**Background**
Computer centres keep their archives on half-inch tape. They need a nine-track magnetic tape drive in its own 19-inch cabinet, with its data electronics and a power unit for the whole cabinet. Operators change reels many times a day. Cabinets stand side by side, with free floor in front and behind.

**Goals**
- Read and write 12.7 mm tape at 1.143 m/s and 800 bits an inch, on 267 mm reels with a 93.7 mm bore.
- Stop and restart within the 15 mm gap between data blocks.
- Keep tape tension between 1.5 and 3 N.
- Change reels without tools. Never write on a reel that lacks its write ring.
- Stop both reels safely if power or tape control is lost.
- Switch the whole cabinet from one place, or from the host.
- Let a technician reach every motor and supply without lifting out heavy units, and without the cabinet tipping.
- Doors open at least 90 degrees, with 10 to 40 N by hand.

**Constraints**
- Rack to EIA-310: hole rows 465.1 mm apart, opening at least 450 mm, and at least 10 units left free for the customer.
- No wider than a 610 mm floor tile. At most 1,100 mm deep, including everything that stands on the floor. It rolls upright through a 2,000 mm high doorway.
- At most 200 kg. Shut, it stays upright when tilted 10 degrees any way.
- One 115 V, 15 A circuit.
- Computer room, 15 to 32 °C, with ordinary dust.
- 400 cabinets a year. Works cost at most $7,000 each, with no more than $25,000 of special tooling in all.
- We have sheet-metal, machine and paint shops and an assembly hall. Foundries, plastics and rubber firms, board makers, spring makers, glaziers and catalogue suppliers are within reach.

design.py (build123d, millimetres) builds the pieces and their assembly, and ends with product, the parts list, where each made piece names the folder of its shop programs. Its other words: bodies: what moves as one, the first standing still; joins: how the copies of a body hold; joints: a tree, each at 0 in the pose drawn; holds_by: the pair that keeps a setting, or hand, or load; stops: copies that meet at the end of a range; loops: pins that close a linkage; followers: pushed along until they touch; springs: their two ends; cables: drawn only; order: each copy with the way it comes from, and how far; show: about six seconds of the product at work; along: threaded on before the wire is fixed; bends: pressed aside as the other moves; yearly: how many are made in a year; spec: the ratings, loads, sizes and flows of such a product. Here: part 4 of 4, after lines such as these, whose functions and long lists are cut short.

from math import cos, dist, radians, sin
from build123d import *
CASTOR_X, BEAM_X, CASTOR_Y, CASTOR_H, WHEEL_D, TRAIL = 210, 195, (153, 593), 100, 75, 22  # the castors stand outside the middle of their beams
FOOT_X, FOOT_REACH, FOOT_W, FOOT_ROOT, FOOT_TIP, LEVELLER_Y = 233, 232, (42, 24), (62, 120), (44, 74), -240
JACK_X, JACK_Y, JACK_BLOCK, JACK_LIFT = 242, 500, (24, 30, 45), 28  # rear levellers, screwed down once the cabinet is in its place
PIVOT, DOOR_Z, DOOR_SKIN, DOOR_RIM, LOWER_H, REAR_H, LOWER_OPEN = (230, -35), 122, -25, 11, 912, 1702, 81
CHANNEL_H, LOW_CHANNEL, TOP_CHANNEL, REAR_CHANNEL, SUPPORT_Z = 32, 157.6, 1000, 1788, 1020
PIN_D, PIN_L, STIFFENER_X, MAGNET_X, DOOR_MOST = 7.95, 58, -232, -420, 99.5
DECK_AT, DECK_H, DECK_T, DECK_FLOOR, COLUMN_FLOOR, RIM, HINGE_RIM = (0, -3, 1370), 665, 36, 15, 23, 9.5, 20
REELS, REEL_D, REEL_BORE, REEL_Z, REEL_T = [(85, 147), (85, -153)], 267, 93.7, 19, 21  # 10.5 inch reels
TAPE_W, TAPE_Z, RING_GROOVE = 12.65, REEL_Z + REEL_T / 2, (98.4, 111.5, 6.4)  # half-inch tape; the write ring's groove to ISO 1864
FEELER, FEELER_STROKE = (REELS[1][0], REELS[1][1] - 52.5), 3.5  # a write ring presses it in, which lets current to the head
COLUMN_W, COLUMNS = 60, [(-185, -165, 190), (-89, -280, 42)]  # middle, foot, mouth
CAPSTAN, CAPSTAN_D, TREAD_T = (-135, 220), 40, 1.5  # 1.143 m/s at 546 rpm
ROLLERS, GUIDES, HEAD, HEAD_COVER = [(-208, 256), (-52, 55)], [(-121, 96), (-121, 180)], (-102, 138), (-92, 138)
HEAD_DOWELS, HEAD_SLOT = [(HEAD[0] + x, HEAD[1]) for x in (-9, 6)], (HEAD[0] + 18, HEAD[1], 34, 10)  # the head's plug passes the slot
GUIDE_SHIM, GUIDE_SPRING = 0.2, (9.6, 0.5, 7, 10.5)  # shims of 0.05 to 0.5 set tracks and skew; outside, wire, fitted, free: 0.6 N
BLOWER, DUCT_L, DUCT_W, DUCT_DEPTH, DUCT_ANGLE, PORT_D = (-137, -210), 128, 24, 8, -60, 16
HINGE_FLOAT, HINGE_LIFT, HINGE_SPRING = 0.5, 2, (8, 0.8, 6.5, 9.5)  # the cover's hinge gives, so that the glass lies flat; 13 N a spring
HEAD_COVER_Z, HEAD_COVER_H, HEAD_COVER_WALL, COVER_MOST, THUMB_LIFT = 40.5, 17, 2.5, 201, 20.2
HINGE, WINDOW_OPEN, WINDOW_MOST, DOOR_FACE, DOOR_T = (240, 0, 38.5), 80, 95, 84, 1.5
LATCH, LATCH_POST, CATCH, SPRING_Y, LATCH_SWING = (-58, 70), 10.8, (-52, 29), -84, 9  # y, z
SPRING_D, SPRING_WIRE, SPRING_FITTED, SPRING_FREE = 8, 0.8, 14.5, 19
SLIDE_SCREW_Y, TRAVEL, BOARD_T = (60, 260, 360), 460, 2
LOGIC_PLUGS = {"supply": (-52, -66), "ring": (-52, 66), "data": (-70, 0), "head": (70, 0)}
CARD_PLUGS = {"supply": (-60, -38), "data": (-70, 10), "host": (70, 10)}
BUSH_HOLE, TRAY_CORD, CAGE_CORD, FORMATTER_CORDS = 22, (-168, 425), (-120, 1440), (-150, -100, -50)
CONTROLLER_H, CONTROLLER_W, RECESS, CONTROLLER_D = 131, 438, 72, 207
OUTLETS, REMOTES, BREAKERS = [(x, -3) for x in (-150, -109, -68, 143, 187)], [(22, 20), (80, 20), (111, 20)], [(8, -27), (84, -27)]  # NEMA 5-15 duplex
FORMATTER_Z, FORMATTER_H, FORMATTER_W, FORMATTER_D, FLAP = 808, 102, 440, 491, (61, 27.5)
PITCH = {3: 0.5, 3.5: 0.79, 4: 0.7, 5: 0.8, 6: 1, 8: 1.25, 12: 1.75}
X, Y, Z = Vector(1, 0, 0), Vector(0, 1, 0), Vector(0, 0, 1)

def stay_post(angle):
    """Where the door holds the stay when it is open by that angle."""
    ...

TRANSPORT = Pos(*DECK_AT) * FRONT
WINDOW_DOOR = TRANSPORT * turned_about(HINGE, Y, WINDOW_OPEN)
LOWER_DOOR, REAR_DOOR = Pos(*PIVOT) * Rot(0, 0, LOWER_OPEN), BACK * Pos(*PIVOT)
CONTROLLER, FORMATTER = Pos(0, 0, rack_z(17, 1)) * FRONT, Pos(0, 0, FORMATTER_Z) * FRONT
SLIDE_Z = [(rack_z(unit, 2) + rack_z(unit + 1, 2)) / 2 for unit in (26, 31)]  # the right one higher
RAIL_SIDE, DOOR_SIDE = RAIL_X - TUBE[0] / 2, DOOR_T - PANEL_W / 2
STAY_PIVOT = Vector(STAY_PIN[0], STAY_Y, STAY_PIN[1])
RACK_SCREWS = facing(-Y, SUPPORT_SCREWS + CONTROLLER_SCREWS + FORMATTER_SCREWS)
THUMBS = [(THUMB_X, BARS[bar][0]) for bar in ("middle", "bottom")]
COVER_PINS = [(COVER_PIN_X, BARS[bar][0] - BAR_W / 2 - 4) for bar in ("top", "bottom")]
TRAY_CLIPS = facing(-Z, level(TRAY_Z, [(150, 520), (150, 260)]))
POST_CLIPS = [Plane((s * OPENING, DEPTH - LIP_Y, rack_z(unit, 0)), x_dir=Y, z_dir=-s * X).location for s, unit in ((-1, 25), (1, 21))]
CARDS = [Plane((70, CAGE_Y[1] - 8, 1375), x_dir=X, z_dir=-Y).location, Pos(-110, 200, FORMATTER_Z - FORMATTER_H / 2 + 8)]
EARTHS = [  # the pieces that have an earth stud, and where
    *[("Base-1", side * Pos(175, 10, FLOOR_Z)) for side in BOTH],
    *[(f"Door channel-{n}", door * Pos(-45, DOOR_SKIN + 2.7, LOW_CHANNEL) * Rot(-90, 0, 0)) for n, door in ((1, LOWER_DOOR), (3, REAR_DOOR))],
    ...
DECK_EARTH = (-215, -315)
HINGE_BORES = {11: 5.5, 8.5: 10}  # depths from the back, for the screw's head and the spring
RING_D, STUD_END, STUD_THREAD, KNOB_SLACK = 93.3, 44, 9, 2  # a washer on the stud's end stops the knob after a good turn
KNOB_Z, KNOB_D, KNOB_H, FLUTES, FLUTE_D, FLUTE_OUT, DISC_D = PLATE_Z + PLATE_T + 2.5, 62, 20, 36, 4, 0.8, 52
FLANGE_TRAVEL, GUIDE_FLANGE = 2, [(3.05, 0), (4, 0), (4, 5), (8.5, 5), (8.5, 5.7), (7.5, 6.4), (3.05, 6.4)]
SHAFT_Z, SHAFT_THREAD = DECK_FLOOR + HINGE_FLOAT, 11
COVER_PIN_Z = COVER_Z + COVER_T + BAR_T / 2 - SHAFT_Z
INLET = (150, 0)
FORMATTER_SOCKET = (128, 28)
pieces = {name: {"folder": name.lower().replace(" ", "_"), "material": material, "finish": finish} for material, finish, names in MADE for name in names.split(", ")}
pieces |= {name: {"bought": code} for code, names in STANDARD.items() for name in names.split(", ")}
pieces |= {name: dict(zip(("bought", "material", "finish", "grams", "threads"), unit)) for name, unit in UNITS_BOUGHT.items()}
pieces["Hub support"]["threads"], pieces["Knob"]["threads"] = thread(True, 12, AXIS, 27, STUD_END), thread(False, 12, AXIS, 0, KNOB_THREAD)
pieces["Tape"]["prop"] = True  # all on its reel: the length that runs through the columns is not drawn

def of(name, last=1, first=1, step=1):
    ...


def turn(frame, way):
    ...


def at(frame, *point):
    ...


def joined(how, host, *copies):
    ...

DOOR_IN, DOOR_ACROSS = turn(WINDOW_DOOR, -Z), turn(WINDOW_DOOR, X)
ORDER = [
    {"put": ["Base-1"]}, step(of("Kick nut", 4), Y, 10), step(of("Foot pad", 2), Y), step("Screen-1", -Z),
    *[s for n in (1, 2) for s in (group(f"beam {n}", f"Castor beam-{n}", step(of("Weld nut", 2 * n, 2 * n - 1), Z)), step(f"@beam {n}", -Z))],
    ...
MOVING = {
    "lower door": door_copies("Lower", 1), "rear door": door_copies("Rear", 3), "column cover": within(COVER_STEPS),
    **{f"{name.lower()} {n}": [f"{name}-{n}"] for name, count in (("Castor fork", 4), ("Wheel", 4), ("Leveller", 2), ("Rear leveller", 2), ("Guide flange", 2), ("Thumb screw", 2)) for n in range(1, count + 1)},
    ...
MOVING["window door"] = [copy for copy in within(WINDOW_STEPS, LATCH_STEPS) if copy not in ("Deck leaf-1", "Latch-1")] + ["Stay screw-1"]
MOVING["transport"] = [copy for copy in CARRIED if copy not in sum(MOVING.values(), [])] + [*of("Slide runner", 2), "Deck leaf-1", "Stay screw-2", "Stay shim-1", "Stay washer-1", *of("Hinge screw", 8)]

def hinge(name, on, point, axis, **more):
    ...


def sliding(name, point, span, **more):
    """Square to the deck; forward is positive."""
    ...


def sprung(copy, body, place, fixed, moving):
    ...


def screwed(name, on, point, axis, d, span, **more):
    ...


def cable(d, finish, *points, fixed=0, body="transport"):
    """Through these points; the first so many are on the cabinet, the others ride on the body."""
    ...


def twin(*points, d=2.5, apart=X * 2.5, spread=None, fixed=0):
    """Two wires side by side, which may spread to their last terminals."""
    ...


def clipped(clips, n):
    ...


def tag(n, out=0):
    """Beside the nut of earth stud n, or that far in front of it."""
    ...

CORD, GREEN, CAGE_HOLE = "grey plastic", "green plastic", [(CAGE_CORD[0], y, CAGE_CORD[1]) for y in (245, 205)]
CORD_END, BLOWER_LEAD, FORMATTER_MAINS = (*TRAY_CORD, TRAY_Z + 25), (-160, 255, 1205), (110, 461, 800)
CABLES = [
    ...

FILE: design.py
    *cable(7, CORD, at(CARDS[0], *LOGIC_PLUGS["head"], BOARD_T), (60, 120, 1400), *[at(TRANSPORT, *HEAD_SLOT[:2], z) for z in (-30, 15)], at(TRANSPORT, HEAD[0] + 10, HEAD[1], 27)),
    *twin((140, 461, 790), (150, 250, 790), (125, 50, 825), at(FORMATTER, *FORMATTER_SOCKET, -12), fixed=4),
    *twin((130, 461, 815), (0, 260, 815), at(CARDS[1], *CARD_PLUGS["supply"], BOARD_T), apart=-X * 2.5, spread=-X * 1.25, fixed=3),

    *cable(8, CORD, at(CARDS[1], *CARD_PLUGS["data"], BOARD_T), (-150, 300, 810), *[(FORMATTER_CORDS[1], y, FORMATTER_Z) for y in (440, 520)], (60, 600, 900), (205, 600, 1095), (218, 577, 1115),
           clipped(POST_CLIPS, 1), (212, 565, 915), (162, 575, 868), (115, 585, 915), (145, 575, 1120), *[clipped(TRAY_CLIPS, n) for n in (0, 1)], (150, 150, 1160), (140, 142, 1290), (10, 175, 1365),
           at(CARDS[0], *LOGIC_PLUGS["data"], BOARD_T), fixed=11),

    # earth: from the inlet to the controller, its outlets and the frame; from each cord to its chassis; from the tray to the blower; straps to doors, panels, cage and deck
    *[c for end in (at(CONTROLLER, *INLET, 14 - CONTROLLER_D), tag(12), *[at(CONTROLLER, x, y + 30, -RECESS - 24) for x, y in OUTLETS]) for c in cable(2.5, GREEN, tag(11), at(CONTROLLER, 90, 35, -170), end, fixed=3)],
    *cable(2.5, GREEN, tag(11), *[at(CONTROLLER, OUTLETS[4][0] - 4, 0, -z) for z in (190, 230)], (240, 310, 1100), (240, 310, 1700), tag(6), fixed=6),
    *cable(2.5, GREEN, CORD_END, (-150, 425, 1210), tag(9, 15), tag(9)), *cable(2.5, GREEN, FORMATTER_MAINS, (50, 330, 790), tag(10, 20), tag(10), fixed=4),
    *cable(2.5, GREEN, tag(9), tag(9, 15), (-170, 408, 1200), (-184, 385, 1205), (-184, 285, 1205), BLOWER_LEAD),
    *cable(3, GREEN, tag(1), tag(1, 18), tag(3, 40), tag(3), fixed=2, body="lower door"),
    *cable(3, GREEN, tag(2), tag(2, 50), (-180, 646, 204), tag(4, 40), tag(4), fixed=2, body="rear door"),  # its bight pays out as the door opens
    *[c for n in (5, 6) for c in cable(3, GREEN, tag(n), tag(n, 110), tag(n + 2, 30), tag(n + 2), fixed=4)],
    *cable(9, CORD, tag(13), (-200, 250, 1135), (-200, 290, 1150), tag(14)),
    *cable(9, CORD, tag(13), (-185, 165, 1130), (-205, 80, 1066), at(TRANSPORT, DECK_EARTH[0], DECK_EARTH[1] - 5, -2)),  # the window door has its earth through its hinge
]

UNSCREWED = {f"thumb screw {n}": round(360 * THUMB_LIFT / PITCH[5]) for n in (1, 2)}
product = {
    "name": "Nine-track tape drive in a 19-inch cabinet",
    "yearly": 400,
    "pieces": pieces,
    "bodies": {"cabinet": ["Base-1"], **MOVING},
    "joins": [  # frames are MIG welded, lapped sheets spot welded, earth studs arc welded
        *joined("weld", "Base-1", *of("Post", 4), *of("Side rail", 2), *of("Castor beam", 2), *of("Sill", 2), *of("Foot pad", 2), *of("Jack block", 2), "Screen-1"),
        *joined("weld", "Roof-1", *of("Post", 4), *of("Filter guide", 2), "Sill-3"),
        *joined("weld", "Side rail-1", "Post-1", "Post-4", "Foot pad-1", "Jack block-1"), *joined("weld", "Side rail-2", "Post-2", "Post-3", "Foot pad-2", "Jack block-2"),
        *[[f"Earth stud-{n + 1}", host, "weld"] for n, (host, _) in enumerate(EARTHS)],
        *[[f"Weld nut-{n}", f"Castor beam-{(n + 1) // 2}", "weld"] for n in (1, 2, 3, 4)], *joined("weld", "End panel-1", *of("Panel stud", 4)), *joined("weld", "End panel-2", *of("Panel stud", 8, 5)),
        *joined("weld", "Lower door-1", "Lower stiffener-1", *of("Door channel", 2)), *joined("weld", "Rear door-1", "Rear stiffener-1", *of("Door channel", 4, 3)),
        *joined("weld", "Window door-1", "Door leaf-1", "Stay block-1", *of("Mullion", 2)), *joined("weld", "Controller chassis-1", *of("Controller cheek", 2)),
        *joined("weld", "Formatter front-1", "Formatter chassis-1", "Formatter bezel-1"), *joined("weld", "Upright-1", "Top rail-1", "Bottom rail-1", "Cross member-1"),
        *joined("weld", "Left rail-1", "Cross member-1", "Rail foot-1"), ["Rail foot-2", "Top rail-1", "weld"], ["Rail foot-3", "Bottom rail-1", "weld"],
        *[[f"Rack nut-{i + 1}", f"Post-{1 + (p.position.X > 0)}", "press"] for i, p in enumerate(RACK_SCREWS)],
        *[join for host, nuts in (("Base", of("Kick nut", 4)), ("Blanking cover", of("Roof nut", 4)), ("Header plate", of("Header nut", 3)), ("Supply tray", [*of("Transformer nut", 4), "Rectifier nut-1"]))
          for join in joined("press", f"{host}-1", *nuts)], *[[f"Shelf nut-{n}", f"Shelf rail-{(n + 1) // 2}", "press"] for n in (1, 2, 3, 4)],
        *joined("press", "Logic cage-1", *of("Board standoff", 8), *of("Board standoff", 16, 13)), *joined("press", "Formatter chassis-1", *of("Board standoff", 12, 9)),
        *joined("press", "Deck-1", "Catch pin-1", *of("Head dowel", 2)), *[[f"Hinge dowel-{n}", f"Hinge shaft-{n}", "press"] for n in (1, 2)],
        *[[f"Bearing outer ring-{n}", f"Roller-{(n + 1) // 2}", "press"] for n in (1, 2, 3, 4)],
        *joined("snap", "Column cover-1", *of("Hole plug", 2)), ["Spring stud-1", "Window door-1", "press"], ["Tape-1", "Supply reel-1", "linked"],
        *joined("press", "Outlet-3", *of("Plug", 2)),  # sprung contacts hold the plugs, which pull out by hand
        ["Take-up reel-1", "Hub ring-1", "press"], ["Supply reel-1", "Hub ring-2", "press"],  # only while the knob is tight: slackened, the reel slides off
        # magnets, header, foam, bumpers and panes are on adhesive tape
        *joined("glue", "Lower door-1", *of("Magnet", 2)), *joined("glue", "Rear door-1", *of("Magnet", 4, 3)), ["Header-1", "Header plate-1", "glue"], ["Foam frame-1", "Window door-1", "glue"],
        *joined("glue", "Deck-1", "Top seal-1", "Bottom seal-1", *of("Bumper", 4)), *joined("glue", "Column cover-1", "Left pane-1", "Right pane-1"),
        *joined("glue", "Deck-1", *of("Gallery strip", 2)), ["Capstan tread-1", "Capstan-1", "glue"], ["Write ring-1", "Supply reel-1", "press"],
        *[[f"{a}-{n}", f"{b}-{n}", "press"] for a, b in (("Trim disc", "Knob"), ("Terminal cap", "Capacitor")) for n in (1, 2)],
        *joined("rests", "Roof-1", "Filter-1", *of("Panel stud", 7, 1, 2)),  # the filter pulls out and the end panels lift off, with no joint here
        *joined("snap", "Control box-1", *of("Rocker", 4), "Selector-1"), *joined("snap", "Controller chassis-1", *of("Remote socket", 3), "Breaker-1", "Control breaker-1"),
        *joined("snap", "Controller back-1", "Mains inlet-1", "Mode switch-1"), ["Formatter socket-1", "Formatter front-1", "snap"], ["Cable clip-1", "Post-4", "snap"], ["Cable clip-2", "Post-3", "snap"],
        *joined("snap", "Supply tray-1", "Cord bush-1", "Mains fuse-1", "Supply fuse-1", *of("Cable clip", 4, 3)),
        *[[f"Cable bush-{n + 1}", f"{host}-1", "snap"] for n, host in enumerate(("Logic cage", "Controller back", *["Formatter chassis"] * 3))],
    ],
    "joints": [
        {"name": "transport", "type": "slide", "on": "cabinet", "moves": "transport", "at": [0, 0, SLIDE_Z[0]], "axis": list(-Y), "range": [0, TRAVEL], "holds_by": ["Slide runner-1", "Slide track-1"]},
        # shut, the steel doors are held by their magnets and the window door by its latch
        hinge("lower door", "cabinet", at(LOWER_DOOR, 0, 0, LOW_CHANNEL), Z, range=[-LOWER_OPEN, DOOR_MOST - LOWER_OPEN], holds_by="hand"),
        hinge("rear door", "cabinet", at(REAR_DOOR, 0, 0, LOW_CHANNEL), Z, range=[0, DOOR_MOST], holds_by="hand"),
        hinge("window door", "transport", at(TRANSPORT, *HINGE), Z, range=[-WINDOW_OPEN, WINDOW_MOST - WINDOW_OPEN], after={"latch": LATCH_SWING}, holds_by=["Stay washer-1", "Stay-1"]),
        hinge("latch", "window door", at(WINDOW_DOOR, DOOR_SIDE + LATCH_POST, *LATCH), -DOOR_ACROSS, range=[0, LATCH_SWING]),
        hinge("stay", "window door", at(TRANSPORT, *stay_post(WINDOW_OPEN)), Z),
        *[hinge(name, "transport", at(TRANSPORT, *p, 0), -Y) for name, p in zip(("take-up", "supply", "capstan", "roller 1", "roller 2"), [*REELS, CAPSTAN, *ROLLERS])],
        *[screwed(f"knob {n + 1}", name, at(TRANSPORT, *REELS[n], KNOB_Z), -Y, 12, (0, KNOB_SLACK)) for n, name in enumerate(("take-up", "supply"))],
        sliding("feeler", (*FEELER, 10), [0, FEELER_STROKE]), *[sliding(f"guide flange {n + 1}", (*p, TAPE_Z), [-FLANGE_TRAVEL, 0]) for n, p in enumerate(GUIDES)],
        sliding("cover lift", (*COVER_PINS[0], SHAFT_Z), [0, HINGE_LIFT], after=UNSCREWED),
        hinge("column cover", "cover lift", at(TRANSPORT, *COVER_PINS[0], SHAFT_Z + COVER_PIN_Z), -Z, range=[0, COVER_MOST], holds_by="hand", after=UNSCREWED),
        *[screwed(f"thumb screw {n + 1}", "transport", at(TRANSPORT, *p, DECK_T), -Y, 5, (0, THUMB_LIFT), comes_out=True) for n, p in enumerate(THUMBS)],
        *[screwed(f"leveller {n + 1}", "cabinet", [s * FOOT_X, LEVELLER_Y, FOOT_TIP[0]], Z, 8, (0, 10)) for n, s in enumerate((-1, 1))],  # below 0 they lift the cabinet
        *[screwed(f"rear leveller {n + 1}", "cabinet", [s * JACK_X, JACK_Y, CASTOR_H], Z, 12, (-JACK_LIFT, 0)) for n, s in enumerate((-1, 1))],  # down to the floor
        *[joint for n, (x, y) in enumerate(((s * CASTOR_X, y) for s in (-1, 1) for y in CASTOR_Y), 1)
          for joint in (hinge(f"castor fork {n}", "cabinet", [x, y, CASTOR_H - 10], Z), hinge(f"wheel {n}", f"castor fork {n}", [x, y + TRAIL, WHEEL_D / 2], X))],
    ],
    "loops": [{"between": ["stay", "transport"], "type": "slot", "at": at(TRANSPORT, *STAY_PIVOT), "axis": list(Z), "along": list(turn(TRANSPORT, (STAY_PIVOT - stay_post(WINDOW_OPEN)).normalized()))}],

    "stops": [
        {"joint": "transport", "at": 0, "between": ["Slide runner-1", "Slide track-1"]}, {"joint": "transport", "at": TRAVEL, "between": ["Slide runner-1", "Slide track-1"]},
        {"joint": "lower door", "at": -LOWER_OPEN, "between": ["Magnet-1", "Sill-1"]}, {"joint": "rear door", "at": 0, "between": ["Magnet-3", "Sill-2"]},
        {"joint": "lower door", "at": DOOR_MOST - LOWER_OPEN, "between": ["Lower door-1", "Base-1"]}, {"joint": "rear door", "at": DOOR_MOST, "between": ["Rear door-1", "Base-1"]},
        {"joint": "window door", "at": WINDOW_MOST - WINDOW_OPEN, "between": ["Stay-1", "Stay screw-2"]},
        {"joint": "column cover", "at": 0, "between": ["Left pane-1", "Deck-1"]}, {"joint": "column cover", "at": COVER_MOST, "between": ["Top hinge bar-1", "Deck-1"]},
        {"joint": "latch", "at": 0, "between": ["Latch-1", "Window door-1"]}, {"joint": "latch", "at": LATCH_SWING, "between": ["Latch-1", "Spring stud-1"]},
        {"joint": "cover lift", "at": 0, "between": ["Left pane-1", "Deck-1"]}, {"joint": "cover lift", "at": HINGE_LIFT, "between": ["Shaft screw-1", "Deck-1"]},
        *[{"joint": "feeler", "at": end, "between": ["Feeler-1", "Ring switch-1"]} for end in (0, FEELER_STROKE)],
        *[{"joint": f"guide flange {n}", "at": end, "between": [f"Guide flange-{n}", stop]} for n in (1, 2) for end, stop in ((0, f"Tape guide-{n}"), (-FLANGE_TRAVEL, "Deck-1"))],
        *[{"joint": f"knob {n}", "at": round(360 * KNOB_SLACK / PITCH[12]), "between": [f"Knob-{n}", f"Stop washer-{n}"]} for n in (1, 2)],
    ],
    "followers": [{"joint": "feeler", "between": ["Feeler-1", "Write ring-1"], "toward": 1}],
    "bends": [[f"{side} seal-1", "Window door-1"] for side in ("Top", "Bottom")],  # the foam is squeezed, not bent
    "springs": [
        {"copy": "Latch spring-1", **{end: [body, at(WINDOW_DOOR, DOOR_SIDE + LATCH_POST + 2.5, SPRING_Y, DOOR_FACE - DOOR_T - back)] for end, body, back in (("from", "latch", SPRING_FITTED), ("to", "window door", 0))}},
        *[sprung(f"Guide spring-{n + 1}", f"guide flange {n + 1}", p, DECK_FLOOR, DECK_FLOOR + GUIDE_SPRING[2]) for n, p in enumerate(GUIDES)],
        *[sprung(f"Hinge spring-{n + 1}", "cover lift", p, HINGE_BORES[8.5], HINGE_BORES[8.5] - HINGE_SPRING[2]) for n, p in enumerate(COVER_PINS)],
    ],
    "cables": CABLES,
    "order": ORDER,
    "spec": {
        "size": [None, None, 1830], "grams": 175000, "volts": 115, "watts": 900, "mates": [["Pivot support-1", "rack 19"]],
        # the pressure is a vacuum, and in use a loop of tape shuts each column
        "flows": [{"of": "air", "bar": 0.06, "bore": 12, "in": at(TRANSPORT, x, mouth - 20, COLUMN_FLOOR + 6), "out": at(TRANSPORT, BLOWER[0], BLOWER[1] - 55, -27)} for x, _, mouth in COLUMNS],
    },
    "show": [
        {"move": {"take-up": -720, "supply": -380, "capstan": 2340, "roller 1": -6680, "roller 2": 6680}, "seconds": 2.5, "steady": True},
        {"move": {"transport": TRAVEL}, "seconds": 1.5}, {"move": {"transport": 0, "latch": LATCH_SWING}, "seconds": 1},
        {"move": {"window door": -WINDOW_OPEN, "lower door": -LOWER_OPEN}, "seconds": 1.5}, {"move": {"latch": 0}, "seconds": 0.3},
    ],
}
